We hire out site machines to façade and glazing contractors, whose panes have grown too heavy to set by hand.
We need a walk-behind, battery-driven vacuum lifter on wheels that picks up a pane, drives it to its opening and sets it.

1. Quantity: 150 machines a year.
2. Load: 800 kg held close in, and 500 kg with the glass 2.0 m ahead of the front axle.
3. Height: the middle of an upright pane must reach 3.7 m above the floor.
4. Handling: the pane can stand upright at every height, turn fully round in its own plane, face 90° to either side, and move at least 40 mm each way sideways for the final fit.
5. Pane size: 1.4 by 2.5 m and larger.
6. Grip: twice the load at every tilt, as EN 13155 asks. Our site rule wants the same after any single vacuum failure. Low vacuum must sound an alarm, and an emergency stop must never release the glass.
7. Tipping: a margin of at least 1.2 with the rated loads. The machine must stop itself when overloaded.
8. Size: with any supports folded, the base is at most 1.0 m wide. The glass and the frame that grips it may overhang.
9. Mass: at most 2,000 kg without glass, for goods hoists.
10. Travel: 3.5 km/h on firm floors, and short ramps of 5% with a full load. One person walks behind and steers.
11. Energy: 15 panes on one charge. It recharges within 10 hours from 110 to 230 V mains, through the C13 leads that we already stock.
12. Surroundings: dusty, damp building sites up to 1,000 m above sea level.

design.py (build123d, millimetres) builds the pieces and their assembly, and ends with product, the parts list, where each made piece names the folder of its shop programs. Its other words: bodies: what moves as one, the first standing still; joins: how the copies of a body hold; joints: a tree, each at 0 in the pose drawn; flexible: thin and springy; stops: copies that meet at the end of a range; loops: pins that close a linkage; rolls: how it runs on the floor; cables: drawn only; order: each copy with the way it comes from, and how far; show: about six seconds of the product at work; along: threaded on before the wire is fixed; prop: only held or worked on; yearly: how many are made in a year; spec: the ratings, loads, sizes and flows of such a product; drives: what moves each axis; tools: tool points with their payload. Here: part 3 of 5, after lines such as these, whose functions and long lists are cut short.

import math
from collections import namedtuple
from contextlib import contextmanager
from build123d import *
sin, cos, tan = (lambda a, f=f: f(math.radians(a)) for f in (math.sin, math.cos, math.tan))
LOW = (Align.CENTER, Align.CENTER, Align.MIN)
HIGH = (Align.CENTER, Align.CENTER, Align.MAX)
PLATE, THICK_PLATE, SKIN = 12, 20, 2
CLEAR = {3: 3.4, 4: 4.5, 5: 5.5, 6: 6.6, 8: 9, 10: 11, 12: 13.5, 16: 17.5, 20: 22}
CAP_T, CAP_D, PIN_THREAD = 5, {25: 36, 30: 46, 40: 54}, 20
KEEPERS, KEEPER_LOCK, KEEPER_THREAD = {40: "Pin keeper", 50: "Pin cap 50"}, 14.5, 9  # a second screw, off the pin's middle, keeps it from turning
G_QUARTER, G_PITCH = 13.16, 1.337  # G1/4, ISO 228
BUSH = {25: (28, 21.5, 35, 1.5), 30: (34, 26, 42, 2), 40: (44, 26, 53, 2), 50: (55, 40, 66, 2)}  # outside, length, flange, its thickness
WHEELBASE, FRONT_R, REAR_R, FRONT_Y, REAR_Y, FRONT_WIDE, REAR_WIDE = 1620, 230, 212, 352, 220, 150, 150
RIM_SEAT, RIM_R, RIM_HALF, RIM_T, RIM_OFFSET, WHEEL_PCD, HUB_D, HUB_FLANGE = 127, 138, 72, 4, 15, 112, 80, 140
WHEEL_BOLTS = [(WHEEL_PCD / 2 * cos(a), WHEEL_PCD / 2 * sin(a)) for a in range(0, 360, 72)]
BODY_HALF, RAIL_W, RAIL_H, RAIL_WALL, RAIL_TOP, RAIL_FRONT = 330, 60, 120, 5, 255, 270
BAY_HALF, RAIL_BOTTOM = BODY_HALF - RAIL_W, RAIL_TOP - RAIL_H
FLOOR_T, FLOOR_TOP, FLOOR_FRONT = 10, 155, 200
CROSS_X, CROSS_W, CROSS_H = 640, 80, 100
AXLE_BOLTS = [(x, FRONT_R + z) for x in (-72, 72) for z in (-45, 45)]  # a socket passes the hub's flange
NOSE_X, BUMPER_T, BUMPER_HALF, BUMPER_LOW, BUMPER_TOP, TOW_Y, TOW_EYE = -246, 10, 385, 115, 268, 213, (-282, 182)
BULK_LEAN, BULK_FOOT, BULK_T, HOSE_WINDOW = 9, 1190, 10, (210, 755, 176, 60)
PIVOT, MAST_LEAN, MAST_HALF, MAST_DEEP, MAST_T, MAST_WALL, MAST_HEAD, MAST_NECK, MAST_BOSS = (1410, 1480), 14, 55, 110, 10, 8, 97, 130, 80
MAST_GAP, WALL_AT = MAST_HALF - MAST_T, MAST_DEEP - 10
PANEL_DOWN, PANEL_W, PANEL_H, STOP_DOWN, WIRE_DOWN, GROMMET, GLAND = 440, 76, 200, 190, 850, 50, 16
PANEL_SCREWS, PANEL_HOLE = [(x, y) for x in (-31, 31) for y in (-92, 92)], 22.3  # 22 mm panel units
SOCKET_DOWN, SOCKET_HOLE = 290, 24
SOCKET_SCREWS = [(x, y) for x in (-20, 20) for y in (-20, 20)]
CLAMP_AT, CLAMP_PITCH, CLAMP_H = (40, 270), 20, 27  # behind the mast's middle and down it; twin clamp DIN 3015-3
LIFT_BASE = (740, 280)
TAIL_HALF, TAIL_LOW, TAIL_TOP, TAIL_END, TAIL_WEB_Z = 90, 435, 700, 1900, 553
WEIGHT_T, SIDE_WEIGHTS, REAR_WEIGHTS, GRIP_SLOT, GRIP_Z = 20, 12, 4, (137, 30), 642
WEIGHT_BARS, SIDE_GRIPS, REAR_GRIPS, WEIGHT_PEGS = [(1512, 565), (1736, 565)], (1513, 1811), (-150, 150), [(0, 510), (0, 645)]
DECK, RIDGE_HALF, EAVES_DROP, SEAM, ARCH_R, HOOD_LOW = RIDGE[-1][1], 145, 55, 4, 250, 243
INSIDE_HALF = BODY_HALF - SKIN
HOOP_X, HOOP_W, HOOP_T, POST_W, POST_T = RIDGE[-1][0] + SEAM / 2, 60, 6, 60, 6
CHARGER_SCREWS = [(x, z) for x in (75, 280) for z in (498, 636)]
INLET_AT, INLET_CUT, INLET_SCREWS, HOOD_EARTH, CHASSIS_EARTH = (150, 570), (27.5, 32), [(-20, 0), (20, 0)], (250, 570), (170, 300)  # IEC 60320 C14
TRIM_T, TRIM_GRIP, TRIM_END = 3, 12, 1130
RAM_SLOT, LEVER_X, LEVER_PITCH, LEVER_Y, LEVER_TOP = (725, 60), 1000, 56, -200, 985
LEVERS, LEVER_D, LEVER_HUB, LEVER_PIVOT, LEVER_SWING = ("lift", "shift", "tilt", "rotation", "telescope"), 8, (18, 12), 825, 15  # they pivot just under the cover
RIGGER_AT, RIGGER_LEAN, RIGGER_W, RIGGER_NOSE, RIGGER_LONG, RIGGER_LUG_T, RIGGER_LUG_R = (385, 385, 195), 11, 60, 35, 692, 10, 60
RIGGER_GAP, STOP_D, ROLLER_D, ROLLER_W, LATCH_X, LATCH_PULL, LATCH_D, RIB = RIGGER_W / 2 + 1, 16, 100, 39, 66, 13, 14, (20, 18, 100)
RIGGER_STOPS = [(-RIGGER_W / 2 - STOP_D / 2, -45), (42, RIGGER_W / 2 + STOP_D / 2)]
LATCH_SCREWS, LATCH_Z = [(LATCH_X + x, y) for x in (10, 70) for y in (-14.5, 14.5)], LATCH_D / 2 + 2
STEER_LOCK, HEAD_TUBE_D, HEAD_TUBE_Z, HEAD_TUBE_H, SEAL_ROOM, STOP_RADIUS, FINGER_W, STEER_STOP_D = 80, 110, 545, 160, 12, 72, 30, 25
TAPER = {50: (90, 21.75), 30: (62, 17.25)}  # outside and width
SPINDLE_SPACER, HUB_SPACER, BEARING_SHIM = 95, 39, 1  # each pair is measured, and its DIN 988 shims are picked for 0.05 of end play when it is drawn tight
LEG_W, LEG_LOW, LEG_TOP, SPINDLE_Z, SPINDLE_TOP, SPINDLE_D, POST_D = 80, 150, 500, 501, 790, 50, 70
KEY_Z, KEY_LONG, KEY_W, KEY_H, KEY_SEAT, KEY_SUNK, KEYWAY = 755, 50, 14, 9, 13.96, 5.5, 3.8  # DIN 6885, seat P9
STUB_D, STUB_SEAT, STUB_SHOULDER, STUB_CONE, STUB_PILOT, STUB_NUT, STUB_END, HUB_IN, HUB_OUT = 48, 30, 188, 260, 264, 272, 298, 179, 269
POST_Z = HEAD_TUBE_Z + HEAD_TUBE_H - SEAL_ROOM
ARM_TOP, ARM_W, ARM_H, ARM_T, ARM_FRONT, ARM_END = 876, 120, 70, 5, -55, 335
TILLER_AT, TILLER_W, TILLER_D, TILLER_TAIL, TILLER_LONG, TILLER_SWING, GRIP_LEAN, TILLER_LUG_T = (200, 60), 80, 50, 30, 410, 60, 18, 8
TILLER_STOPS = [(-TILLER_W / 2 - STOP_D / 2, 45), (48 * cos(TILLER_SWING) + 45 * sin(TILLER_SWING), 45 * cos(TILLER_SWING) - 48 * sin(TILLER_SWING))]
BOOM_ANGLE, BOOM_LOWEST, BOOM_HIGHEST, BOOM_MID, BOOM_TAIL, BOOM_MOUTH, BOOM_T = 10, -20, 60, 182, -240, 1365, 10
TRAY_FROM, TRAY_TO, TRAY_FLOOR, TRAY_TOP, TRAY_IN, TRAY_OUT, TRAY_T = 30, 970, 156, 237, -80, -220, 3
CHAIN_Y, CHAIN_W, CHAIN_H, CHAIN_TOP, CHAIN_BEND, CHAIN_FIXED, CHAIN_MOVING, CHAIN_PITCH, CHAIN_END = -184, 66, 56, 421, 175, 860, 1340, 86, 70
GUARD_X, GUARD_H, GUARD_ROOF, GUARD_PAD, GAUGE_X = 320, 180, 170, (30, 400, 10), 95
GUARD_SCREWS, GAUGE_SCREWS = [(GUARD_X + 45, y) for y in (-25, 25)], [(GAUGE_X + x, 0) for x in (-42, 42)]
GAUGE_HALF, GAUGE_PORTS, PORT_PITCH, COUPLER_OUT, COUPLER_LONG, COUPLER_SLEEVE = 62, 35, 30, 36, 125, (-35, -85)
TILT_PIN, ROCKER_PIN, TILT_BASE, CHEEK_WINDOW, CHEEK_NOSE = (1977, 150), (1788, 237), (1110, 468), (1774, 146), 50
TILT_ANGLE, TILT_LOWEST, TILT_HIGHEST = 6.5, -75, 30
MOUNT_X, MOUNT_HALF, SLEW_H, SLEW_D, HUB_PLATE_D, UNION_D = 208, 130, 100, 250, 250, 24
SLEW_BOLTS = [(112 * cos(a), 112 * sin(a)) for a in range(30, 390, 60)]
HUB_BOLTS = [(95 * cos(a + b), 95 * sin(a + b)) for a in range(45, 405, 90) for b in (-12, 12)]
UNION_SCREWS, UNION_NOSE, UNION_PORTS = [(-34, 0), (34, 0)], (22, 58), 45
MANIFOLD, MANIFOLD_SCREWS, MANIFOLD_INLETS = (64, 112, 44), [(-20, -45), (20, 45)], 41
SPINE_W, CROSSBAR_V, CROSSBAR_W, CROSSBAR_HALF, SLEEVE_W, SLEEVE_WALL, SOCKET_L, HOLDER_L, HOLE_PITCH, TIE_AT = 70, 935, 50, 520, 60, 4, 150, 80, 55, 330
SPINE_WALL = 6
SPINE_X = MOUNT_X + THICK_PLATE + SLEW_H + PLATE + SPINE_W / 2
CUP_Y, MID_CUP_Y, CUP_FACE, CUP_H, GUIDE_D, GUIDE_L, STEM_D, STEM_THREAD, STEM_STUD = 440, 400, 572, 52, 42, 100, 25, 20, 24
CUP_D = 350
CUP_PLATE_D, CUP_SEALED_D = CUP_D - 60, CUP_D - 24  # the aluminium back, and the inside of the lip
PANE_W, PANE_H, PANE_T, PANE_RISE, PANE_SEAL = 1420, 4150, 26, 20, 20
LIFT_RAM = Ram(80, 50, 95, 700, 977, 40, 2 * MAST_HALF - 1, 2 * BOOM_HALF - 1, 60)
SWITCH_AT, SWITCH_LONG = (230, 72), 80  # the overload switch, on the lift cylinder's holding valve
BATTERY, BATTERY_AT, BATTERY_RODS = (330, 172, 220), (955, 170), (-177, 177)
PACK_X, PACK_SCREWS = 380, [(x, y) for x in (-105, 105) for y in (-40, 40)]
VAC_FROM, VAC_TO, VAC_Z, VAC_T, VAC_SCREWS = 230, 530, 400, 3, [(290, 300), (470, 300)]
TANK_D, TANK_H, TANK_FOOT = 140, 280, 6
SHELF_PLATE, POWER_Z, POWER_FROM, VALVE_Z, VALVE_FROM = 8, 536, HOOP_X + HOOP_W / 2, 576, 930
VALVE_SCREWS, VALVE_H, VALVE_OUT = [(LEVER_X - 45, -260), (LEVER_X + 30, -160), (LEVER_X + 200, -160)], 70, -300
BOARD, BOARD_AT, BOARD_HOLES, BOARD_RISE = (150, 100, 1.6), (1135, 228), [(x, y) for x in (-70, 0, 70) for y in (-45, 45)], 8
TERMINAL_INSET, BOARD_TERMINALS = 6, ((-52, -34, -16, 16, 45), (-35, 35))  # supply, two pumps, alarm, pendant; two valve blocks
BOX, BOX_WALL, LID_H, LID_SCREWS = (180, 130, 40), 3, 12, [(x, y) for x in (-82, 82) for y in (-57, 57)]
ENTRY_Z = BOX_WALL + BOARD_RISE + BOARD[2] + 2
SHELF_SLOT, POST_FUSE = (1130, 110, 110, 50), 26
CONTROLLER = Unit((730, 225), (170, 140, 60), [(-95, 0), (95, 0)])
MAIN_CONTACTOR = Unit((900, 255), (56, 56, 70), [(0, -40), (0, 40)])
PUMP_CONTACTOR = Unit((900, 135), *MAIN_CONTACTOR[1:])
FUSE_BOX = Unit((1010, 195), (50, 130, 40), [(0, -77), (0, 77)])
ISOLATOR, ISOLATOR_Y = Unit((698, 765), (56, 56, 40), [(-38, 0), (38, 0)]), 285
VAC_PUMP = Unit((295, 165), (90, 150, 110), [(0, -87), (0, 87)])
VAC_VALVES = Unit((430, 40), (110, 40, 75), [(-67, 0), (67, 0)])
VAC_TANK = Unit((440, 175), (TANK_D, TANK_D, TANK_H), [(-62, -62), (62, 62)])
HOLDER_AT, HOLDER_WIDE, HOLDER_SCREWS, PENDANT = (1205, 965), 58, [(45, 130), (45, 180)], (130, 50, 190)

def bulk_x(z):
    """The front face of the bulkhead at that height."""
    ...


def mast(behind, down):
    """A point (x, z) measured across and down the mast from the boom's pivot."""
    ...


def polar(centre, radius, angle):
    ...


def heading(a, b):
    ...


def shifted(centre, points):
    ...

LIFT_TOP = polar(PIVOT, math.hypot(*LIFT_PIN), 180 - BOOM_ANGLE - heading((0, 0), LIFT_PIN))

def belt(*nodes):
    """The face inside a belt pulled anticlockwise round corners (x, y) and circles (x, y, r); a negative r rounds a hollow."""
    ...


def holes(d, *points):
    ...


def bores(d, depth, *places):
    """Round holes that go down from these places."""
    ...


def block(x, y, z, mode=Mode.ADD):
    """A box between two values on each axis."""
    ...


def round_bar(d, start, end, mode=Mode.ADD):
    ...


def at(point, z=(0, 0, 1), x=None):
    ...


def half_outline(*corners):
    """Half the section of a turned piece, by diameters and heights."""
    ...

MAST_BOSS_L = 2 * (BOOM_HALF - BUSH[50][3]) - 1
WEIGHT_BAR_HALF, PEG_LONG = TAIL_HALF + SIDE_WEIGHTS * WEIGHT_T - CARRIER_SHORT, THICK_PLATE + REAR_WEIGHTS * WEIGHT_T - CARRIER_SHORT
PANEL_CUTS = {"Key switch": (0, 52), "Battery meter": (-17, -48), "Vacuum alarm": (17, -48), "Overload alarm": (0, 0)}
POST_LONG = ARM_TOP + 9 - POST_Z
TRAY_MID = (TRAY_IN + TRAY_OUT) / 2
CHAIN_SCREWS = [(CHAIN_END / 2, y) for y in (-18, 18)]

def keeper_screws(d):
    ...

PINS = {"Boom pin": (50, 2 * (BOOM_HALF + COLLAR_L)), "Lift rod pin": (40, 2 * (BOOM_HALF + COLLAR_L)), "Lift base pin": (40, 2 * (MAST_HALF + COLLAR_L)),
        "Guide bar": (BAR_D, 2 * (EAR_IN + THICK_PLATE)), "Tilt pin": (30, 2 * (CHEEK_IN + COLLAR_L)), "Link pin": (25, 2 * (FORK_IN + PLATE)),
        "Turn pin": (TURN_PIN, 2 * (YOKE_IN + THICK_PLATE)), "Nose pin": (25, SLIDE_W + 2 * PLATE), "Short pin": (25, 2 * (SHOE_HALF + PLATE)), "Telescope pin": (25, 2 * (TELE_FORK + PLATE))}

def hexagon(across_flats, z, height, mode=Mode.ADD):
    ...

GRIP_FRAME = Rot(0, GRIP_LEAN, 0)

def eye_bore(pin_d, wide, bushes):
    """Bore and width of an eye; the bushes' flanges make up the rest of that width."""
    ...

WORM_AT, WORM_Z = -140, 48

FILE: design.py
def make_slew_housing():
    """Base, four-point ball race and worm case, with the orbital motor on its flange."""
    with BuildPart() as housing:
        Cylinder(SLEW_D / 2, 72, align=LOW)
        chamfer(housing.edges().filter_by(GeomType.CIRCLE), 4)
        round_bar(76, (-95, WORM_AT, WORM_Z), (95, WORM_AT, WORM_Z))
        block((-105, -95), (WORM_AT - 42, WORM_AT + 42), (WORM_Z - 42, WORM_Z + 42))
        round_bar(62, (-215, WORM_AT, WORM_Z), (-105, WORM_AT, WORM_Z))
        bores(190.2, 80, (0, 0, SLEW_H))
        bores(90, SLEW_H, (0, 0, SLEW_H))
        bores(12, 22, *(at((x, y, 0), (0, 0, -1)) for x, y in SLEW_BOLTS))
        block((-SLEW_D, SLEW_D), (-115, 115), (72, SLEW_H), Mode.SUBTRACT)
    return housing.part


def make_slew_ring():
    with BuildPart() as ring:
        with BuildSketch(Plane.XZ):
            half_outline((90, SLEW_H - 79.9), (190, SLEW_H - 79.9), (190, 73), (220, 73), (220, SLEW_H), (90, SLEW_H))
        revolve(axis=Axis.Z)
        bores(12, 24, *((x, y, SLEW_H) for x, y in HUB_BOLTS))
    return ring.part


UNION_LONG = SPINE_X + SPINE_W / 2 - MOUNT_X - THICK_PLATE


def make_union_body():
    with BuildPart() as body:
        with BuildSketch():
            SlotOverall(84, 52)
            holes(CLEAR[6], *UNION_SCREWS)
        extrude(amount=6)
        Cylinder(UNION_D, 38, align=HIGH)
        bores(UNION_D + 0.1, 36, (0, 0, 6))
    return body.part


def make_union_shaft():
    """The manifold is screwed onto it and turns it. Each passage ends in a port of its own on the nose."""
    (nose_d, nose), front = UNION_NOSE, UNION_LONG + MANIFOLD[2]
    with BuildPart() as shaft:
        round_bar(UNION_D, (0, 0, -29.9), (0, 0, front))
        round_bar(nose_d, (0, 0, front), (0, 0, front + nose))
        bores(10, 8, *(at((0, s * nose_d / 2, front + UNION_PORTS), (0, s, 0)) for s in (-1, 1)))
    return shaft.part


def make_cup_manifold():
    wide, long, high = MANIFOLD
    with BuildPart() as manifold:
        with BuildSketch():
            RectangleRounded(wide, long, 6)
            holes(CLEAR[4], *MANIFOLD_SCREWS)
            holes(UNION_D, (0, 0))
        extrude(amount=high)
        bores(10, 10, *((0, s * MANIFOLD_INLETS, high) for s in (-1, 1)))
        for s, v in ((1, 30), (1, -30), (-1, -30)):
            round_bar(14, (0.4 * s * wide, v, high / 2), (s * (wide / 2 + 4), v, high / 2))  # plugs in the spare ports
        round_bar(14, (-14, 0.4 * long, high / 2), (-14, long / 2 + 4, high / 2))
    return manifold.part


PACK_STUDS, FILLER_X = (170, 210), 176


def make_power_pack():
    """Along y: oil tank, pump block with relief valve, motor."""
    with BuildPart() as pack:
        block((-120, 120), (-55, 55), (0, 8))
        block((-70, 70), (-30, 30), (8, 170))
        round_bar(128, (0, 30, 98), (0, 235, 98))
        round_bar(172, (0, -250, 98), (0, -30, 98))
        round_bar(30, (0, -180, 160), (FILLER_X, -180, 190))
        round_bar(36, (FILLER_X, -180, 170), (FILLER_X, -180, 300))  # filler, behind the vacuum shelf
        for y in PACK_STUDS:
            round_bar(10, (0, y, 98), (78, y, 98))
        bores(CLEAR[8], 8, *((x, y, 8) for x, y in PACK_SCREWS))
    return pack.part


VALVE_PORTS = [(LEVER_X + k * LEVER_PITCH + x, -298 + 18 * k) for k in range(1, 5) for x in (-20, 0)]
KNOB_THREAD = 12


def make_valve_bank():
    """Five sections with upright spools, each under the case of its lever; x and y are the chassis'."""
    pivot, (hub, wide) = LEVER_PIVOT - VALVE_Z - SHELF_PLATE, LEVER_HUB
    with BuildPart() as bank:
        block((VALVE_SCREWS[0][0] - 14, LEVER_X + 4.2 * LEVER_PITCH), (VALVE_OUT + 10, VALVE_SCREWS[-1][1] + 10), (0, 8))
        for k in range(len(LEVERS)):
            x = LEVER_X + k * LEVER_PITCH
            block((x - 25, x + (25 if k < 4 else 10)), (VALVE_OUT if k else -225, LEVER_Y + 25), (0, VALVE_H))
            round_bar(30, (x, LEVER_Y, VALVE_H), (x, LEVER_Y, pivot + 16))
            with BuildSketch(Plane((x, LEVER_Y, pivot), x_dir=(0, 1, 0), z_dir=(1, 0, 0))):
                Circle(hub / 2 + 0.1)
                add(belt((0, 0, LEVER_D / 2), *((*polar((0, 0), 30, 90 + s * LEVER_SWING), LEVER_D / 2) for s in (-1, 1))))
            extrude(amount=wide / 2 + 0.1, both=True, mode=Mode.SUBTRACT)
        for x, y in VALVE_PORTS:
            round_bar(17, (x, y, VALVE_H), (x, y, VALVE_H + 12))  # G1/4
        bores(CLEAR[8], 8, *((x, y, 8) for x, y in VALVE_SCREWS))
    return bank.part


def make_valve_lever():
    hub, wide = LEVER_HUB
    with BuildPart() as lever:
        round_bar(hub, (-wide / 2, 0, 0), (wide / 2, 0, 0))
        Cylinder(LEVER_D / 2, LEVER_TOP + KNOB_THREAD - LEVER_PIVOT, align=LOW)
    return lever.part


def make_lever_knob():
    with BuildPart() as knob:
        with BuildSketch(Plane.XZ):
            half_outline((0, KNOB_THREAD + 3), (8, KNOB_THREAD + 3), (8, 0), (14, 0), (26, 34), (24, 44), (14, 50), (0, 50))
        revolve(axis=Axis.Z)
    return knob.part


# ---------------------------------------------------------------- Bought: vacuum and electrics


def make_cup_back():
    with BuildPart() as back:
        with BuildSketch(Plane.XZ):
            half_outline((STEM_THREAD, 0), (44, 0), (50, 24), (CUP_PLATE_D - 4, 28), (CUP_PLATE_D, 36), (0, 36), (0, 26), (STEM_THREAD, 26))
        revolve(axis=Axis.Z)
        with BuildSketch(Plane.XY.offset(20)):
            with Locations(*((x, y) for x in (-58, 58) for y in (-22, 22))):
                SlotOverall(64, 22)
        extrude(amount=11, mode=Mode.SUBTRACT)
        round_bar(22, (0, -70, 0), (0, -70, 30))  # shut-off valve
    return back.part


def make_cup_seal():
    with BuildPart() as seal:
        with BuildSketch(Plane.XZ):
            half_outline((12, 36), (CUP_PLATE_D, 36), (CUP_PLATE_D - 4, 28), (CUP_PLATE_D + 16, 28), (CUP_D - 6, CUP_H - 6), (CUP_D, CUP_H), (CUP_SEALED_D, CUP_H), (CUP_SEALED_D - 12, CUP_H - 3), (12, CUP_H - 3))
        revolve(axis=Axis.Z)
    return seal.part


def make_tube_tie():
    half, r = SPINE_W / 2, 2 * SPINE_WALL
    loop = lambda t: belt(*((x * (half - r), y * (half - r), r + t) for x, y in ((1, 1), (-1, 1), (-1, -1), (1, -1))), (half + 6, -8, 6 + t), (half + 6, 8, 6 + t))
    with BuildPart() as tie:
        extrude(loop(1.5) - loop(0), amount=12.5, both=True)
    return tie.part


def make_pane():
    with BuildPart() as pane:
        Box(PANE_W - 2 * PANE_SEAL, PANE_H - 2 * PANE_SEAL, PANE_T, align=LOW)
    return pane.part


def make_pane_seal():
    with BuildPart() as seal:
        with BuildSketch():
            Rectangle(PANE_W, PANE_H)
            Rectangle(PANE_W - 2 * PANE_SEAL, PANE_H - 2 * PANE_SEAL, mode=Mode.SUBTRACT)
        extrude(amount=PANE_T)
    return seal.part


CHAIN_LOW = TRAY_FLOOR + CHAIN_H / 2
CHAIN_TOP_RUN = [(u, CHAIN_TOP) for u in range(CHAIN_BEND, CHAIN_MOVING, CHAIN_PITCH)]


def chain_links(pivots, wide, high):
    """Links from pivot to pivot, in the boom's sizes with z across it; every second one lies inside its neighbours."""
    for k, (a, b) in enumerate(zip(pivots, pivots[1:])):
        half = math.dist(a, b) / 2
        end = [(half - 5, -high / 2), (half + 20, 14 - high / 2), (half + 20, high / 2 - 14), (half - 5, high / 2)]
        link = Pos((a[0] + b[0]) / 2, (a[1] + b[1]) / 2) * Rot(0, 0, heading(a, b)) * belt(*end, *((-x, -y) for x, y in end))
        extrude(link, amount=wide / 2 - k % 2, both=True)


def chain_pins(pivots, wide):
    with Locations(*((u, w, s * (wide / 2 + 13.5)) for u, w in pivots for s in (-1, 1))):
        Sphere(16, mode=Mode.SUBTRACT)


def chain_end(u, w):
    block((u, u + CHAIN_END), (w - CHAIN_H / 2, w + CHAIN_H / 2), (-CHAIN_W / 2, CHAIN_W / 2))
    bores(8, 18, *(at((u + x, w - CHAIN_H / 2, z), (0, -1, 0)) for x, z in CHAIN_SCREWS))


def make_chain_lower_run():
    r, middle = (CHAIN_TOP - CHAIN_LOW) / 2, (CHAIN_BEND, (CHAIN_TOP + CHAIN_LOW) / 2)
    pivots = [(u, CHAIN_LOW) for u in range(CHAIN_BEND, CHAIN_FIXED, CHAIN_PITCH)][::-1] + [polar(middle, r, a) for a in (225, 180, 135)] + CHAIN_TOP_RUN[:1]
    with BuildPart() as chain:
        chain_links([(CHAIN_FIXED + 10, CHAIN_LOW), *pivots], CHAIN_W, CHAIN_H)
        chain_links(CHAIN_TOP_RUN, CHAIN_W - 7, CHAIN_H - 7)
        chain_pins(pivots, CHAIN_W)
        chain_end(CHAIN_FIXED, CHAIN_LOW)
        block((CHAIN_FIXED + CHAIN_END, CHAIN_FIXED + CHAIN_END + 24), (TRAY_FLOOR - 60, CHAIN_LOW + CHAIN_H / 2), (TRAY_MID - CHAIN_Y - 60, TRAY_MID - CHAIN_Y + 60))
    return chain.part


def make_chain_top_run():
    with BuildPart() as chain:
        chain_links([(CHAIN_BEND + 46, CHAIN_TOP), *CHAIN_TOP_RUN[1:], (CHAIN_MOVING + 10, CHAIN_TOP)], CHAIN_W, CHAIN_H)
        block((CHAIN_BEND + 44, CHAIN_MOVING), (CHAIN_TOP + 2 - CHAIN_H / 2, CHAIN_TOP - 2 + CHAIN_H / 2), (2 - CHAIN_W / 2, CHAIN_W / 2 - 2))
        block((CHAIN_BEND, CHAIN_MOVING - 10), (CHAIN_TOP + 3.4 - CHAIN_H / 2, CHAIN_TOP - 3.4 + CHAIN_H / 2), (3.4 - CHAIN_W / 2, CHAIN_W / 2 - 3.4), Mode.SUBTRACT)
        chain_pins(CHAIN_TOP_RUN[1:], CHAIN_W)
        chain_end(CHAIN_MOVING, CHAIN_TOP)
    return chain.part


def make_gauge_block():
    with BuildPart() as manifold:
        block((-54, 54), (-38, 38), (0, 8))
        block((-28, 28), (-GAUGE_HALF, GAUGE_HALF), (8, 60))
        bores(CLEAR[8], 8, *((x - GAUGE_X, y, 8) for x, y in GAUGE_SCREWS))
        bores(G_QUARTER, 14, (0, -34, 60), (0, 34, 60), *(at((s * PORT_PITCH / 2, -GAUGE_HALF, GAUGE_PORTS), (0, -1, 0)) for s in (-1, 1)))
    return manifold.part


def make_coupler_elbow():
    """Its thread points to -z, and the coupling hangs along -y."""
    with BuildPart() as elbow:
        Cylinder(G_QUARTER / 2, 11, align=HIGH)
        hexagon(17, 0, 10)
        Cylinder(9, COUPLER_OUT + 10, align=LOW)
        round_bar(18, (0, 0, COUPLER_OUT), (0, 15 - COUPLER_LONG, COUPLER_OUT))
        round_bar(14, (0, 0, COUPLER_OUT), (0, -COUPLER_LONG, COUPLER_OUT))
        for end, s in zip(COUPLER_SLEEVE, (1, -1)):
            round_bar(22, (0, end, COUPLER_OUT), (0, end + 4 * s, COUPLER_OUT))  # the sleeve lies between these
    return elbow.part


def make_coupler_sleeve():
    with BuildPart() as sleeve:
        round_bar(26, *((0, end, COUPLER_OUT) for end in COUPLER_SLEEVE))
        chamfer(sleeve.edges().filter_by(GeomType.CIRCLE), 2)
        round_bar(18, (0, 0, COUPLER_OUT), (0, -COUPLER_LONG, COUPLER_OUT), Mode.SUBTRACT)
    return sleeve.part


def make_vacuum_gauge():
    with BuildPart() as gauge:
        round_bar(62, (-18, 0, 41), (9, 0, 41))
        block((-7, 7), (-7, 7), (0, 14))
        Cylinder(G_QUARTER / 2, 11, align=HIGH)
        round_bar(56, (-19, 0, 41), (-15, 0, 41), Mode.SUBTRACT)
        with Locations(*(Pos(-15, 0, 41) * Rot(a, 0, 0) * Pos(0, 0, 23) for a in range(-135, 136, 27))):
            Box(1, 1, 6, mode=Mode.SUBTRACT)  # scale
        with Locations(Pos(-15, 0, 41) * Rot(50, 0, 0) * Pos(0, 0, 7)):
            Box(2, 2, 24)  # pointer
    return gauge.part


BATTERY_POSTS, POST_H = [(-125, 55), (125, 55)], 16


def make_battery():
    with BuildPart() as battery:
        Box(*BATTERY, align=LOW)
        fillet(battery.edges().filter_by(Axis.Z), 8)
        with Locations(*((x, y, BATTERY[2]) for x, y in BATTERY_POSTS)):
            Cylinder(10, POST_H, align=LOW)
        bores(8, 14, *((x, y, BATTERY[2] + POST_H) for x, y in BATTERY_POSTS))  # M8 terminals
    return battery.part


def make_terminal_fuse():
    with BuildPart() as fuse:
        hexagon(22, 0, POST_FUSE)
        Cylinder(4, 12, align=HIGH)
    return fuse.part


def boxed(unit, studs=()):
    """A cased unit on a foot with two holes, and its terminal studs."""
    reach = [max(size / 2, *(abs(s[k]) + 8 for s in unit.screws)) for k, size in enumerate(unit.size[:2])]
    with BuildPart() as case:
        Box(*unit.size, align=LOW)
        fillet(case.edges().filter_by(Axis.Z), 6)
        Box(2 * reach[0], 2 * reach[1], 3, align=LOW)
        for x, y in studs:
            round_bar(10, (x, y, unit.size[2]), (x, y, unit.size[2] + 12))
        bores(CLEAR[6], 3, *((x, y, 3) for x, y in unit.screws))
    return case.part


CONTROLLER_STUDS, CONTACTOR_STUDS, FUSE_STUDS = [(x, 40) for x in (-60, -30, 0, 30, 60)], [(-15, 0), (15, 0)], [(0, y) for y in (-45, 0, 45)]


def make_battery_isolator():
    with BuildPart() as isolator:
        add(boxed(ISOLATOR, CONTACTOR_STUDS))
        Cylinder(15, 18, align=HIGH)
        block((-14, 14), (-5, 5), (-40, -18))
    return isolator.part


def box_shell(high):
    """Open toward +z, with a post in each corner."""
    with BuildPart() as shell:
        with BuildSketch():
            RectangleRounded(*BOX[:2], 8)
        extrude(amount=high)
        with BuildSketch(Plane.XY.offset(BOX_WALL)):
            RectangleRounded(BOX[0] - 2 * BOX_WALL, BOX[1] - 2 * BOX_WALL, 8 - BOX_WALL)
            holes(13, *LID_SCREWS)
        extrude(amount=high, mode=Mode.SUBTRACT)
    return shell.part


def make_relay_box():
    with BuildPart() as box:
        add(box_shell(BOX[2]))
        bores(4, 12, *((x, y, BOX[2]) for x, y in LID_SCREWS))
        bores(CLEAR[3], BOX_WALL, *((x, y, BOX_WALL) for x, y in BOARD_HOLES))
        for s, row in zip((-1, 1), BOARD_TERMINALS):
            for x in row:
                round_bar(15, (x, s * (BOX[1] / 2 - 1), ENTRY_Z), (x, s * (BOX[1] / 2 + 4), ENTRY_Z))  # membrane entries
                bores(8, BOX_WALL + 5, at((x, s * (BOX[1] / 2 + 4), ENTRY_Z), (0, s, 0)))
    return box.part


def make_relay_box_lid():
    with BuildPart() as lid:
        add(box_shell(LID_H))
        bores(CLEAR[4], LID_H, *((x, y, LID_H) for x, y in LID_SCREWS))
    return lid.part


def make_vacuum_pump():
    with BuildPart() as pump:
        add(boxed(VAC_PUMP._replace(size=(70, 130, 30))))
        round_bar(72, (0, -70, 55), (0, 20, 55))
        block((-42, 42), (20, 72), (20, VAC_PUMP.size[2]))
    return pump.part


def make_tank_elbow():
    with BuildPart() as elbow:
        Cylinder(6, 8, align=HIGH)
        hexagon(17, 0, 26)
        round_bar(16, (0, 0, 18), (0, 26, 18))
    return elbow.part


CHARGER_PLUG = (CHARGER_SCREWS[-1][0] + 50, 600)


def make_charger():
    (x0, z0), (x1, z1) = CHARGER_SCREWS[0], CHARGER_SCREWS[-1]
    with BuildPart() as charger:
        block((x0 - 12, x1 + 12), (z0 - 10, z1 + 12), (0, 58))
        for k in range(1, 10):
            block((x0 + 20 * k, x0 + 20 * k + 8), (z0 - 10, z1 + 12), (46, 58), Mode.SUBTRACT)  # fins
        bores(6, 14, *(at((x, z, 0), (0, 0, -1)) for x, z in CHARGER_SCREWS))
        round_bar(24, (x1 + 12, z0 + z1 - CHARGER_PLUG[1], 28), (CHARGER_PLUG[0], z0 + z1 - CHARGER_PLUG[1], 28))  # the 24 V lead unplugs here when the hood comes off
    return charger.part


def make_mains_inlet():
    """The flange's back lies on z = 0; a fuse drawer lies under the socket."""
    with BuildPart() as inlet:
        with BuildSketch():
            RectangleRounded(31, 36, 2)
            SlotOverall(50, 12)
        extrude(amount=3)
        with BuildSketch():
            RectangleRounded(INLET_CUT[0] - 0.4, INLET_CUT[1] - 0.4, 2.3)
        extrude(amount=-24)
        with BuildSketch(Plane.XY.offset(3)):
            Polygon((-12.3, -3.3), (12.3, -3.3), (12.3, 8.3), (7.3, 13.3), (-7.3, 13.3), (-12.3, 8.3), align=None)
        extrude(amount=-16.5, mode=Mode.SUBTRACT)
        for x, y in ((-7, 3), (7, 3), (0, 7)):
            block((x - 1, x + 1), (y - 2, y + 2), (-14, 1.5))
            block((x - 0.4, x + 0.4), (y - 3.15, y + 3.15), (-32, -24))
        block((-12, 12), (-14, -6), (2, 3), Mode.SUBTRACT)
        with Locations(*((x, y, 3) for x, y in INLET_SCREWS)):
            CounterSinkHole(CLEAR[3] / 2, 2.24 * 3 / 2, counter_sink_angle=90)
    return inlet.part


def make_earth_tag():
    with BuildPart() as tag:
        with BuildSketch():
            add(belt((0, 0, 6), (18, 0, 3)))
            holes(6.4, (0, 0))
        extrude(amount=1)
    return tag.part


def panel_unit(face, high, deep):
    """The part in front of a 22 mm hole, with its threaded neck and contacts."""
    with BuildPart() as unit:
        Cylinder(face / 2, high, align=LOW)
        fillet(unit.edges().group_by(Axis.Z)[-1], min(high / 2, 8))
        Cylinder(11, deep, align=HIGH)
    return unit.part


def make_stop_button():
    with BuildPart() as button:
        add(panel_unit(30, 12, 45))
        with BuildSketch(Plane.XZ):
            half_outline((0, 10), (18, 10), (18, 20), (40, 20), (40, 30), (30, 37), (0, 39))
        revolve(axis=Axis.Z)
    return button.part


def make_key_switch():
    with BuildPart() as switch:
        add(panel_unit(30, 12, 45))
        block((-1, 1), (-11, 11), (11, 36))
    return switch.part


def make_panel_meter():
    with BuildPart() as meter:
        with BuildSketch():
            RectangleRounded(30, 30, 3)
        extrude(amount=8)
        Cylinder(11, 40, align=HIGH)
        block((-11, 11), (-11, 11), (7, 8), Mode.SUBTRACT)
    return meter.part


SOCKET_T, PLUG_LONG = 4, 70


def make_tiller_socket():
    with BuildPart() as socket:
        with BuildSketch():
            RectangleRounded(52, 52, 5)
            holes(CLEAR[4], *SOCKET_SCREWS)
        extrude(amount=SOCKET_T)
        with BuildSketch(Plane.XZ):
            half_outline((0, -16), (SOCKET_HOLE - 1, -16), (SOCKET_HOLE - 1, 18), (0, 18))
        revolve(axis=Axis.Z)
    return socket.part


def make_tiller_plug():
    with BuildPart() as plug:
        with BuildSketch(Plane.XZ):
            half_outline((SOCKET_HOLE - 1, 6), (30, 6), (30, 24), (24, 26), (24, 48), (14, 54), (10, PLUG_LONG), (0, PLUG_LONG), (0, 18), (SOCKET_HOLE - 1, 18))
        revolve(axis=Axis.Z)
    return plug.part


def make_edge_trim():
    """Clips round a cover's edge along the lift cylinder's slot."""
    front, half = RAM_SLOT
    edge = lambda inset: belt((front - inset, 2), (front - inset, half + inset), (TRIM_END, half + inset), (TRIM_END, 2))
    with BuildPart() as trim:
        extrude(edge(TRIM_GRIP), amount=SKIN / 2 + TRIM_T, both=True)
        extrude(edge(-TRIM_T), amount=SKIN + TRIM_T, both=True, mode=Mode.SUBTRACT)
        extrude(edge(TRIM_GRIP) - edge(0), amount=SKIN / 2, both=True, mode=Mode.SUBTRACT)
    return trim.part


def make_pendant():
    with BuildPart() as pendant:
        Box(*PENDANT, align=LOW)
        fillet(pendant.edges(), 10)
        with Locations(*(at((x, PENDANT[1] / 2, z), (0, 1, 0)) for x in (-25, 25) for z in (85, 120, 155))):
            Cylinder(11, 10)
    return pendant.part


# ---------------------------------------------------------------- Putting it together
# fit() places one copy, and notes its body, the way it comes in and what it is joined to.

PLACES, BODIES, JOINS, ORDER, BENCHES = {}, {"chassis": []}, [], [], []
UP, DOWN, AHEAD, BEHIND, LEFT, RIGHT = (0, 0, 1), (0, 0, -1), (-1, 0, 0), (1, 0, 0), (0, -1, 0), (0, 1, 0)
SIDES = {-1: "left", 1: "right"}

PROFILE = Plane.XZ.location  # (x, z, -y)
ACROSS = Plane.YZ.location  # (y, z, x)
BOOM = at((PIVOT[0], 0, PIVOT[1]), RIGHT, (-cos(BOOM_ANGLE), 0, sin(BOOM_ANGLE)))  # (along, above, y)
HEAD = BOOM * Pos(*TILT_PIN) * Rot(0, 0, TILT_ANGLE)  # (toward the glass, along the spine, y)
LIFT_BARREL = PROFILE * Pos(*LIFT_BASE) * Rot(0, 0, heading(LIFT_BASE, LIFT_TOP))
STEER = Pos(WHEELBASE, 0, 0)
TILLER = STEER * Pos(TILLER_AT[0], 0, ARM_TOP + TILLER_AT[1])
RIGGER = {s: Pos(RIGGER_AT[0], s * RIGGER_AT[1], RIGGER_AT[2]) * Rot(-s * RIGGER_LEAN, 0, 0) for s in SIDES}


def point(frame, *p):
    return [round(v, 3) for v in (frame * Pos(*p)).position]


def way(frame, *v):
    return [round(c, 6) for c in (frame * Pos(*v)).position - frame.position]


def facing(frame, along):
    """The plane across a boom or head frame at that distance: x runs to the left, y is kept, z points forward."""
    return frame * at((along, 0, 0), (1, 0, 0), (0, 0, -1))


def layer(frame, s, inside, t):
    """A plate of thickness t whose inner face lies that far to side s of the frame's plane."""
    return frame * Pos(0, 0, inside if s > 0 else -inside - t)


def placed(name, body, place):
    PLACES.setdefault(name, []).append(place)
    BODIES.setdefault(body, []).append(copy := f"{name}-{len(PLACES[name])}")
    return copy


def step(copies, source, travel, path=None):
    (BENCHES[-1] if BENCHES else ORDER).append({"put": copies, **({"path": path} if path else {"from": list(source), "travel": travel} if source else {})})


def fit(name, body, place, source="own", travel=60, path=None, **joins):
    copy = placed(name, body, place)
    step([copy], way(place, 0, 0, 1) if source == "own" else source, travel, path)
    JOINS.extend([copy, other, how] for how, others in joins.items() for other in others)
    return copy


def unit(source, travel, *parts, path=None):
    """The parts (name, body, place) of one bought unit."""
    step(copies := [placed(*part) for part in parts], source, travel, path)
    return copies


@contextmanager
def bench(name, source, travel=0, path=None):
    """What is built aside and then brought in as one."""
    BENCHES.append([])
    yield
    ORDER.append({"group": name, "steps": BENCHES.pop()})
    step([f"@{name}"], source, travel, path)


def screws(name, body, frame, points, z=0):
    return [fit(name, body, frame * Pos(x, y, z), travel=int(name.rpartition("x")[2]) + 10) for x, y in points]


def outward(frame, centre, s, distance):
    return frame * at((*centre, s * distance), (0, 0, s))


def pinned(name, body, frame, centre, caps_from=None, kept=False):
    """A pin, and a cap or a keeper screwed to each end."""
    d, length = PINS[name]
    fit(name, body, outward(frame, centre, 1, -length / 2) * Rot(0, 0, 90), travel=length + 50)
    for end in (-1, 1):
        face = outward(frame, centre, end, length / 2)
        fit(KEEPERS[d] if kept else f"Pin cap {d}", body, face, *((caps_from, 120) if caps_from else ("own", 10)))
        fit("Button screw M10x20", body, face * Pos(0, 0, CAP_T), travel=60 if caps_from else 25)
        if kept:
            screws("Button screw M6x12", body, face, [(0, KEEPER_LOCK), *keeper_screws(d)], CAP_T)


def collared(d, body, frame, centre, s, inside, plate):
    fit(f"Collar {d}", body, outward(frame, centre, s, inside), travel=25, weld=[plate])


def bushed(d, body, frame, centre, length, housing):
    for s in SIDES:
        fit(f"Bush {d}", body, outward(frame, centre, s, length / 2), travel=BUSH[d][1] + 5, press=[housing])


def wheel(name, body, place):
    unit(way(place, 0, 0, 1), 200, ("Rim", body, place), (name, body, place))
    screws("Hex bolt M12x16", body, place, WHEEL_BOLTS, RIM_T - RIM_OFFSET)


def ram(name, frame, base, top, spec, source, travel, rod_pin=None):
    """A cylinder, with the bushes pressed into its eyes."""
    place, bodies = frame * Pos(*base) * Rot(0, 0, heading(base, top)), [f"{name.lower()} {part}" for part in ("barrel", "rod")]
    with bench(f"{name.lower()} cylinder", source, travel):
        parts = unit(None, 0, (f"{name} barrel", bodies[0], place), (f"{name} rod", bodies[1], place * Pos(math.dist(base, top) - spec.closed, 0, 0)))
        for d, wide, body, centre, part in zip((spec.pin, rod_pin or spec.pin), (spec.base_eye, spec.rod_eye), bodies, (base, top), parts):
            bushed(d, body, frame, centre, eye_bore(d, wide, True)[1], part)


def mast_face(behind, s):
    """On a wall of the mast: y runs down it, z points to the rear (s = 1) or to the front."""
    x, z = mast(behind, 0)
    return at((x, 0, z), (s * cos(MAST_LEAN), 0, -s * sin(MAST_LEAN)), (0, -s, 0))

def weld_chassis():
    c = "chassis"
    floor = fit("Floor", c, Pos(0, 0, FLOOR_TOP - FLOOR_T), None)
    with bench("mast", UP, 100):
        right = fit("Right mast side", c, layer(PROFILE, -1, MAST_GAP, MAST_T), None)
        walls = [fit(name, c, mast_face(s * WALL_AT - MAST_WALL / 2, 1), LEFT, weld=[right]) for name, s in (("Mast front", -1), ("Mast back", 1))]
        sides = {-1: fit("Mast side", c, layer(PROFILE, 1, MAST_GAP, MAST_T), LEFT, weld=walls), 1: right}
        fit("Mast boss", c, outward(PROFILE, PIVOT, 1, -MAST_BOSS_L / 2), travel=150, weld=sides.values())
    JOINS.extend([side, floor, "weld"] for side in sides.values())
    cross = fit("Cross member", c, at((CROSS_X, -BAY_HALF, FLOOR_TOP + CROSS_H / 2), RIGHT, BEHIND), UP, weld=[floor])
    rails, bulkheads, tails, noses = {}, {}, [], []
    for s in SIDES:
        out = (0, s, 0)
        keel = fit("Keel", c, layer(PROFILE, -s, MAST_HALF, PLATE), out, weld=[sides[s], floor, cross])
        collared(LIFT_RAM.pin, c, PROFILE, LIFT_BASE, -s, MAST_HALF, keel)
        noses.append(fit("Axle plate", c, layer(PROFILE, -s, BAY_HALF - PLATE, PLATE), UP, weld=[floor]))
        rails[s] = fit("Rail", c, at((RAIL_FRONT, s * (BODY_HALF - RAIL_W / 2), RAIL_TOP - RAIL_H / 2), BEHIND, UP), out, weld=[floor, cross, noses[-1]])
        slope = at((bulk_x(RAIL_BOTTOM), 0, RAIL_BOTTOM), (cos(BULK_LEAN), 0, -sin(BULK_LEAN)), RIGHT)
        bulkheads[s] = fit("Bulkhead", c, slope if s > 0 else slope * Pos(0, 0, BULK_T) * Rot(0, 180, 0), BEHIND, weld=[sides[s], rails[s], floor])
        fit("Battery frame", c, Pos(BATTERY_AT[0], s * BATTERY_AT[1], FLOOR_TOP), weld=[floor])
        fit("Cover post", c, layer(PROFILE, -s, INSIDE_HALF - POST_T, POST_T), out, weld=[bulkheads[s]])
        tails.append(fit("Tail side", c, layer(PROFILE, -s, TAIL_HALF - PLATE, PLATE), BEHIND, weld=[bulkheads[s]]))
        level = lambda z: RIGGER[s] * (Pos(0, 0, z) if s < 0 else Pos(0, 0, z + RIGGER_LUG_T) * Rot(180, 0, 0))
        lower = fit("Lower hinge lug", c, level(-RIGGER_GAP - RIGGER_LUG_T), out, weld=[rails[s]])
        stops = [fit("Stop bar", c, RIGGER[s] * Pos(x, -s * y, -RIGGER_GAP), travel=20, weld=[lower]) for x, y in RIGGER_STOPS]
        upper = fit("Upper hinge lug", c, level(RIGGER_GAP), way(RIGGER[s], 0, 0, 1), weld=[rails[s], *stops])
        for end in (-1, 1):
            foot = Pos(RIGGER_AT[0] + end * (RIGGER_LUG_R + RIB[0] / 2), s * (BODY_HALF + RIB[1] / 2), RAIL_TOP - (RAIL_H + RIB[2]) / 2)
            fit("Hinge rib", c, foot, (end, 0, 0), 20, weld=[rails[s], lower, upper])
    bumper = fit("Bumper", c, ACROSS * Pos(0, 0, NOSE_X), AHEAD, weld=noses)
    for s in SIDES:
        fit("Tow lug", c, layer(PROFILE, s, TOW_Y - PLATE / 2, PLATE), AHEAD, weld=[bumper])
    web = fit("Tail web", c, Pos(0, 0, TAIL_WEB_Z), UP, 160, weld=tails)
    deck = fit("Tail deck", c, Pos(0, 0, TAIL_TOP - PLATE), BEHIND, 600, weld=[*tails, *sides.values()])
    fit("Head tube", c, STEER * Pos(0, 0, HEAD_TUBE_Z), UP, 180, weld=[web, deck])
    end = fit("Tail end", c, ACROSS * Pos(0, 0, TAIL_END), BEHIND, weld=[*tails, deck])
    for bar, peg in zip(WEIGHT_BARS, WEIGHT_PEGS):
        fit("Weight bar", c, outward(PROFILE, bar, 1, -WEIGHT_BAR_HALF), travel=450, weld=tails)
        fit("Weight peg", c, ACROSS * Pos(*peg, TAIL_END), weld=[end])
    lock = STEER_LOCK + math.degrees(math.asin((FINGER_W + STEER_STOP_D) / 2 / STOP_RADIUS))
    for s in SIDES:
        fit("Steering stop", c, STEER * Pos(*polar((0, 0), STOP_RADIUS, 180 + s * lock), TAIL_TOP), UP, weld=[deck])
    fit("Valve shelf", c, Pos(0, 0, VALVE_Z + SHELF_PLATE) * Rot(180, 0, 0), AHEAD, weld=[sides[-1], bulkheads[-1]])
    shelf = fit("Power shelf", c, Pos(0, 0, POWER_Z), AHEAD, weld=[sides[1], bulkheads[1]])
    hoop = fit("Hoop", c, Pos(HOOP_X, 0, DECK - HOOP_T), UP, 700, weld=rails.values())
    fit("Isolator plate", c, layer(PROFILE, -1, ISOLATOR_Y, POST_T), DOWN, 40, weld=[hoop])
    bushed(50, c, PROFILE, PIVOT, MAST_BOSS_L, "Mast boss-1")


def fit_running_gear():
    c, axle = "chassis", Pos(0, 0, FRONT_R)
    hub = lambda s, y: axle * at((0, s * y, 0), (0, s, 0), UP)
    unit(DOWN, 320, ("Transaxle", c, axle), *(("Drive hub", f"{side} front wheel", hub(s, FRONT_Y - RIM_OFFSET)) for s, side in SIDES.items()))
    for s, side in SIDES.items():
        for bolt in AXLE_BOLTS:
            fit("Hex bolt M12x25", c, outward(PROFILE, bolt, -s, BAY_HALF), travel=30)
    seats = [STEER * at((0, 0, HEAD_TUBE_Z + HEAD_TUBE_H / 2 + s * (HEAD_TUBE_H / 2 - SEAL_ROOM - TAPER[SPINDLE_D][1])), (0, 0, s)) for s in (-1, 1)]
    for seat in seats:
        cup, _ = unit(way(seat, 0, 0, 1), 50, ("Spindle bearing cup", c, seat), ("Spindle bearing cone", "steering", seat))
        JOINS.append([cup, "Head tube-1", "press"])
        fit("Spindle seal", c, seat * Pos(0, 0, TAPER[SPINDLE_D][1] + SEAL_ROOM) * Rot(180, 0, 0), way(seat, 0, 0, 1), 20, press=["Head tube-1"])
        if seat is seats[0]:
            spacer = STEER * Pos(0, 0, HEAD_TUBE_Z + (HEAD_TUBE_H - SPINDLE_SPACER - BEARING_SHIM) / 2)
            fit("Spindle spacer", "steering", spacer, UP, 150)
            fit("Spindle shim", "steering", spacer * Pos(0, 0, SPINDLE_SPACER))
    with bench("steering leg", DOWN, 400):
        leg = fit("Steering leg", "steering", STEER * Pos(0, 0, LEG_LOW), None)
        cap = fit("Leg cap", "steering", STEER * Pos(0, 0, LEG_TOP), weld=[leg])
        spindle = fit("Spindle", "steering", STEER * Pos(0, 0, SPINDLE_Z), weld=[cap])
        cheeks = {s: fit("Axle cheek", "steering", STEER * at((0, s * LEG_W / 2, REAR_R), (0, s, 0), BEHIND), weld=[leg]) for s in SIDES}
        stubs = {s: fit("Stub axle", "steering", STEER * at((0, s, REAR_R), (0, s, 0)), travel=80, weld=[cheeks[s], leg]) for s in SIDES}  # and inside, through the leg's open foot
    JOINS.extend([f"Spindle bearing cone-{n}", spindle, "press"] for n in (1, 2))
    fit("Spindle key", "steering", STEER * at((SPINDLE_D / 2 - KEY_SUNK, 0, KEY_Z), BEHIND, UP), travel=20, press=[spindle])
    with bench("steering arm", UP, 130):
        post = fit("Steering post", "steering", STEER * Pos(0, 0, POST_Z), None)
        fit("Stop finger", "steering", STEER * Pos(0, 0, TAIL_TOP + 32), UP, 180, weld=[post])
        arm = fit("Steering arm", "steering", STEER * Pos(0, 0, ARM_TOP - ARM_T), UP, 100, weld=[post])
        first = fit("Tiller lug", "steering", layer(TILLER * PROFILE, -1, TILLER_D / 2 + 2, TILLER_LUG_T), UP, weld=[arm])
        for p in TILLER_STOPS:
            fit("Tiller stop", "steering", outward(TILLER * PROFILE, p, 1, -TILLER_D / 2 - 2 - TILLER_LUG_T), weld=[first])
        fit("Tiller lug", "steering", layer(TILLER * PROFILE, 1, TILLER_D / 2 + 2, TILLER_LUG_T), LEFT, weld=[arm])
    fit("Spindle cap", "steering", STEER * Pos(0, 0, POST_Z + POST_LONG))
    screws("Cap screw M10x120", "steering", STEER, [(0, 0)], POST_Z + POST_LONG + PLATE)
    for s, side in SIDES.items():
        body, along = f"{side} rear wheel", lambda y, z=1: STEER * at((0, s * y, REAR_R), (0, s * z, 0), UP)
        with bench(f"{side} rear hub", (0, s, 0), 130):
            hub_copy = fit("Rear hub", body, along(HUB_IN), None)
            seats = [along(STUB_SHOULDER + TAPER[STUB_SEAT][1], -1), along(STUB_CONE - TAPER[STUB_SEAT][1])]
            for seat in seats:
                cup, cone = unit(way(seat, 0, 0, 1), 40, ("Hub bearing cup", body, seat), ("Hub bearing cone", "steering", seat))
                JOINS.extend([[cup, hub_copy, "press"], [cone, stubs[s], "press"]])
                if seat is seats[0]:
                    spacer = along((STUB_SHOULDER + STUB_CONE - HUB_SPACER - BEARING_SHIM) / 2)
                    fit("Hub spacer", "steering", spacer, travel=70)
                    fit("Hub shim", "steering", spacer * Pos(0, 0, HUB_SPACER))
            fit("Hub seal", body, along(HUB_IN), (0, -s, 0), 20, press=[hub_copy])
            fit("Hub seal", body, along(HUB_OUT, -1), (0, s, 0), 20, press=[hub_copy])
        fit("Seal sleeve", "steering", along(STUB_CONE))
        fit("Lock nut M20", "steering", along(STUB_NUT))
        wheel("Rear tyre", body, along(REAR_Y))
        wheel("Front tyre", f"{side} front wheel", hub(s, FRONT_Y))


def fit_tiller():
    fork, top = TILLER * PROFILE, TILLER * Pos(0, 0, TILLER_LONG)
    with bench("tiller", UP, 120):
        stem = fit("Tiller stem", "tiller", TILLER * Pos(0, 0, -TILLER_TAIL), None)
        fit("Tiller sleeve", "tiller", outward(fork, (0, 0), 1, -TILLER_D / 2), weld=[stem])
        grip = top * GRIP_FRAME
        unit(UP, 70, ("Tiller head", "tiller", top), ("Belly button", "tiller", grip * Pos(0, 0, 272)),
             *(("Throttle", "tiller", grip * at((-12, s * 62.5, 240), (0, s, 0), BEHIND)) for s in SIDES))
        for s in SIDES:
            fit("Button screw M8x20", "tiller", outward(fork, (0, TILLER_LONG - 30), s, TILLER_D / 2), travel=25)
    for s in SIDES:
        fit("Friction washer", "steering", outward(fork, (0, 0), s, TILLER_D / 2), (0.5, 0, 0.866), 90)
    fit("Hex bolt M16x100", "steering", outward(fork, (0, 0), 1, TILLER_D / 2 + 2 + TILLER_LUG_T), travel=110)
    fit("Lock nut M16", "steering", outward(fork, (0, 0), -1, TILLER_D / 2 + 2 + TILLER_LUG_T))


def fit_outriggers():
    for s, side in SIDES.items():
        frame, body, end = RIGGER[s], f"{side} outrigger", RIGGER_LONG + THICK_PLATE
        along = lambda x: frame * at((x, 0, 0), BEHIND, RIGHT)
        with bench(body, way(frame, 1, 0, 0), path=[way(frame, 110, 0, 0), way(frame, 0, 150 * s, 0)]):
            tube = fit("Outrigger tube", body, along(-RIGGER_NOSE), None)
            fit("Outrigger sleeve", body, frame * Pos(0, 0, 0.2 - RIGGER_GAP), travel=80, weld=[tube])
            plate = fit("Outrigger end", body, along(RIGGER_LONG), weld=[tube])
            fit("Roller guard", body, frame * Pos(RIGGER_LONG + (THICK_PLATE + ROLLER_W) / 2, 0, ROLLER_D / 2 + 6), weld=[plate])
            fit("Roller sleeve", body, along(end))
            fit("Roller", f"{side} roller", along(end + 0.5))
            fit("Washer M16", body, along(end + ROLLER_W + 1))
            fit("Hex bolt M16x60", body, along(end + ROLLER_W + 4), travel=70)
            latch = frame * Pos(LATCH_X, 0, RIGGER_W / 2)
            unit(way(frame, 0, 0, 1), 30, ("Latch body", body, latch), ("Latch bolt", f"{side} latch", latch))
            screws("Button screw M6x8", body, frame, LATCH_SCREWS, RIGGER_W / 2 + 2)
        pinned("Short pin", "chassis", frame, (0, 0))


def fit_weights():
    c, face = "chassis", TAIL_END + THICK_PLATE
    bars, pegs = ([f"{name}-{n}" for n in (1, 2)] for name in ("Weight bar", "Weight peg"))

    def clamped(place):
        fit("Large washer M20", c, place)
        screws("Hex bolt M20x40", c, place, [(0, 0)], 4)

    for s in SIDES:
        for k in range(SIDE_WEIGHTS):
            fit("Side weight", c, layer(PROFILE, -s, TAIL_HALF + k * WEIGHT_T, WEIGHT_T), (0, s, 0), 290 - k * WEIGHT_T, rests=bars)
        for bar in WEIGHT_BARS:
            clamped(outward(PROFILE, bar, -s, BODY_HALF))
    for k in range(REAR_WEIGHTS):
        fit("Rear weight", c, ACROSS * Pos(0, 0, face + k * WEIGHT_T), travel=100, rests=pegs)
    for peg in WEIGHT_PEGS:
        clamped(ACROSS * Pos(*peg, face + REAR_WEIGHTS * WEIGHT_T))


def fit_services():
    c, floor, deck, shelf = "chassis", Pos(0, 0, FLOOR_TOP), Pos(0, 0, VAC_Z + VAC_T), Pos(0, 0, POWER_Z + SHELF_PLATE)

    def mounted(name, place, unit_sizes, screw="Cap screw M6x10"):
        fit(name, c, place)
        screws(screw, c, place, unit_sizes.screws, 3)

    def nuts_under(place, unit_sizes):
        for p in unit_sizes.screws:
            fit("Lock nut M6", c, place * at((*p, -VAC_T), DOWN), travel=20)

    walls = {s: mast_face(s * (WALL_AT + MAST_WALL / 2), s) for s in (-1, 1)}
    fit("Cable gland", c, walls[-1] * Pos(0, STOP_DOWN + 70), travel=20)
    socket = walls[1] * Pos(0, SOCKET_DOWN)
    unit(way(socket, 0, 0, 1), 30, ("Tiller socket", c, socket), ("Tiller plug", c, socket))
    screws("Button screw M4x10", c, socket, SOCKET_SCREWS, SOCKET_T)
    fit("Shelf grommet", c, Pos(*SHELF_SLOT[:2], POWER_Z + SHELF_PLATE / 2), travel=20)
    mounted("Battery isolator", at((ISOLATOR.at[0], ISOLATOR_Y, ISOLATOR.at[1]), LEFT, BEHIND), ISOLATOR)
    fit("Large grommet", c, mast_face(-WALL_AT, -1) * Pos(0, WIRE_DOWN), travel=20)
    earth = at((CHASSIS_EARTH[0], BAY_HALF - PLATE, CHASSIS_EARTH[1]), LEFT, UP)
    fit("Earth tag", c, earth)
    screws("Cap screw M6x12", c, earth, [(0, 0)], 1)
    y, z = HOSE_WINDOW[:2]
    for s in SIDES:
        fit("Window grommet", c, at((bulk_x(z), s * y, z), (cos(BULK_LEAN), 0, -sin(BULK_LEAN)), RIGHT) * Pos(0, 0, BULK_T / 2), travel=20)
    ram("Lift", PROFILE, LIFT_BASE, LIFT_TOP, LIFT_RAM, UP, 700)
    pinned("Lift base pin", c, PROFILE, LIFT_BASE, caps_from=UP, kept=True)
    fit("Overload switch", "lift barrel", LIFT_BARREL * at((*SWITCH_AT, 0), (1, 0, 0), (0, 0, 1)), travel=20)
    fit("Power pack", c, floor * Pos(PACK_X, 0), travel=300)
    screws("Cap screw M8x16", c, floor * Pos(PACK_X, 0), PACK_SCREWS, 8)
    with bench("vacuum shelf", UP, 150):
        fit("Vacuum shelf", c, Pos(0, 0, VAC_Z), None)
        for s in SIDES:
            for name, sizes in (("Vacuum pump", VAC_PUMP), ("Vacuum valves", VAC_VALVES)):
                mounted(name, place := deck * Pos(sizes.at[0], s * sizes.at[1]), sizes, "Cap screw M6x16")
                nuts_under(place, sizes)
            tank = deck * Pos(VAC_TANK.at[0], s * VAC_TANK.at[1])
            with bench(f"{SIDES[s]} tank", UP, 150):
                foot = fit("Tank foot", c, tank, None)
                shell = fit("Tank shell", c, tank * Pos(0, 0, TANK_FOOT), weld=[foot])
                fit("Tank lid", c, tank * Pos(0, 0, TANK_FOOT + TANK_H), weld=[shell])
            fit("Tank elbow", c, tank * Pos(0, 0, TANK_FOOT + TANK_H + 8) * Rot(0, 0, 180 * (s > 0)))
            screws("Cap screw M6x20", c, tank, VAC_TANK.screws, TANK_FOOT)
            nuts_under(tank, VAC_TANK)
    for s in SIDES:
        for p in VAC_SCREWS:
            fit("Button screw M8x12", c, outward(PROFILE, p, s, BAY_HALF + VAC_T), travel=20)
        seat = floor * Pos(BATTERY_AT[0], s * BATTERY_AT[1]) * Rot(0, 0, 180 * (s > 0))
        for x in BATTERY_RODS:
            fit("Threaded rod M8x260", c, seat * Pos(x, 0, 240), DOWN, 260)
            fit("Lock nut M8", c, seat * Pos(x, 0, -FLOOR_T) * Rot(180, 0, 0), travel=20)
        fit("Battery", c, seat, path=[[0, 0, 110], [0, 260 * s, 0]])
        fit("Battery strap", c, seat * Pos(0, 0, BATTERY[2]), path=[[0, 0, 30], [0, 200 * s, 0]])
        for x in BATTERY_RODS:
            fit("Lock nut M8", c, seat * Pos(x, 0, BATTERY[2] + 6), travel=20)
        if s > 0:
            fit("Terminal fuse", c, seat * Pos(*BATTERY_POSTS[0], BATTERY[2] + POST_H), travel=20)
    for name, sizes in (("Traction controller", CONTROLLER), ("Contactor", MAIN_CONTACTOR), ("Contactor", PUMP_CONTACTOR), ("Fuse box", FUSE_BOX)):
        mounted(name, shelf * Pos(*sizes.at), sizes)
    box = shelf * Pos(*BOARD_AT)
    fit("Relay box", c, box)
    for hole in BOARD_HOLES:
        fit("Board spacer", c, box * Pos(*hole, BOX_WALL))
    fit("Relay board", c, box * Pos(0, 0, BOX_WALL + BOARD_RISE))
    screws("Cap screw M3x20", c, box, BOARD_HOLES, BOX_WALL + BOARD_RISE + BOARD[2])
    fit("Relay box lid", c, box * Pos(0, 0, BOX[2] + LID_H) * Rot(180, 0, 0), UP)
    screws("Cap screw M4x20", c, box, LID_SCREWS, BOX[2] + LID_H)
    valves = Pos(0, 0, VALVE_Z + SHELF_PLATE)
    unit(UP, 320, ("Valve bank", c, valves), *(("Valve lever", f"{axis} lever", Pos(LEVER_X + k * LEVER_PITCH, LEVER_Y, LEVER_PIVOT)) for k, axis in enumerate(LEVERS)))
    screws("Cap screw M8x16", c, valves, VALVE_SCREWS, 8)
    for wall in walls.values():
        fit("Stop button", c, wall * Pos(0, STOP_DOWN))
        fit("Panel nut", c, wall * Pos(0, STOP_DOWN, -MAST_WALL) * Rot(180, 0, 0), path=[way(wall, 0, 0, -42), way(wall, 0, -STOP_DOWN - MAST_HEAD - 40, 0)])
    panel = walls[1] * Pos(0, PANEL_DOWN)
    with bench("switch panel", way(panel, 0, 0, 1), 60):
        fit("Switch panel", c, panel, None)
        for name, cut in PANEL_CUTS.items():
            fit(name, c, panel * Pos(*cut, SKIN))
            fit("Panel nut", c, panel * Pos(*cut) * Rot(180, 0, 0))
    screws("Button screw M4x10", c, panel, PANEL_SCREWS, SKIN)
    x, z = mast(*CLAMP_AT)
    clamp = at((x, MAST_HALF, z), RIGHT, (cos(MAST_LEAN), 0, -sin(MAST_LEAN)))
    fit("Tube clamp", c, clamp)
    screws("Cap screw M6x35", c, clamp, [(0, 0)], CLAMP_H)
    holder = Pos(HOLDER_AT[0], MAST_HALF + SKIN + HOLDER_WIDE / 2, HOLDER_AT[1])
    tray = fit("Pendant holder", c, holder * Rot(0, 180, 0), RIGHT)
    for p in shifted(HOLDER_AT, HOLDER_SCREWS):
        fit("Button screw M6x10", c, outward(PROFILE, p, -1, MAST_HALF + SKIN), travel=20)
    fit("Pendant", c, holder * Pos(0, 1), RIGHT, path=[[0, 0, 60], [0, 100, 0]], rests=[tray])
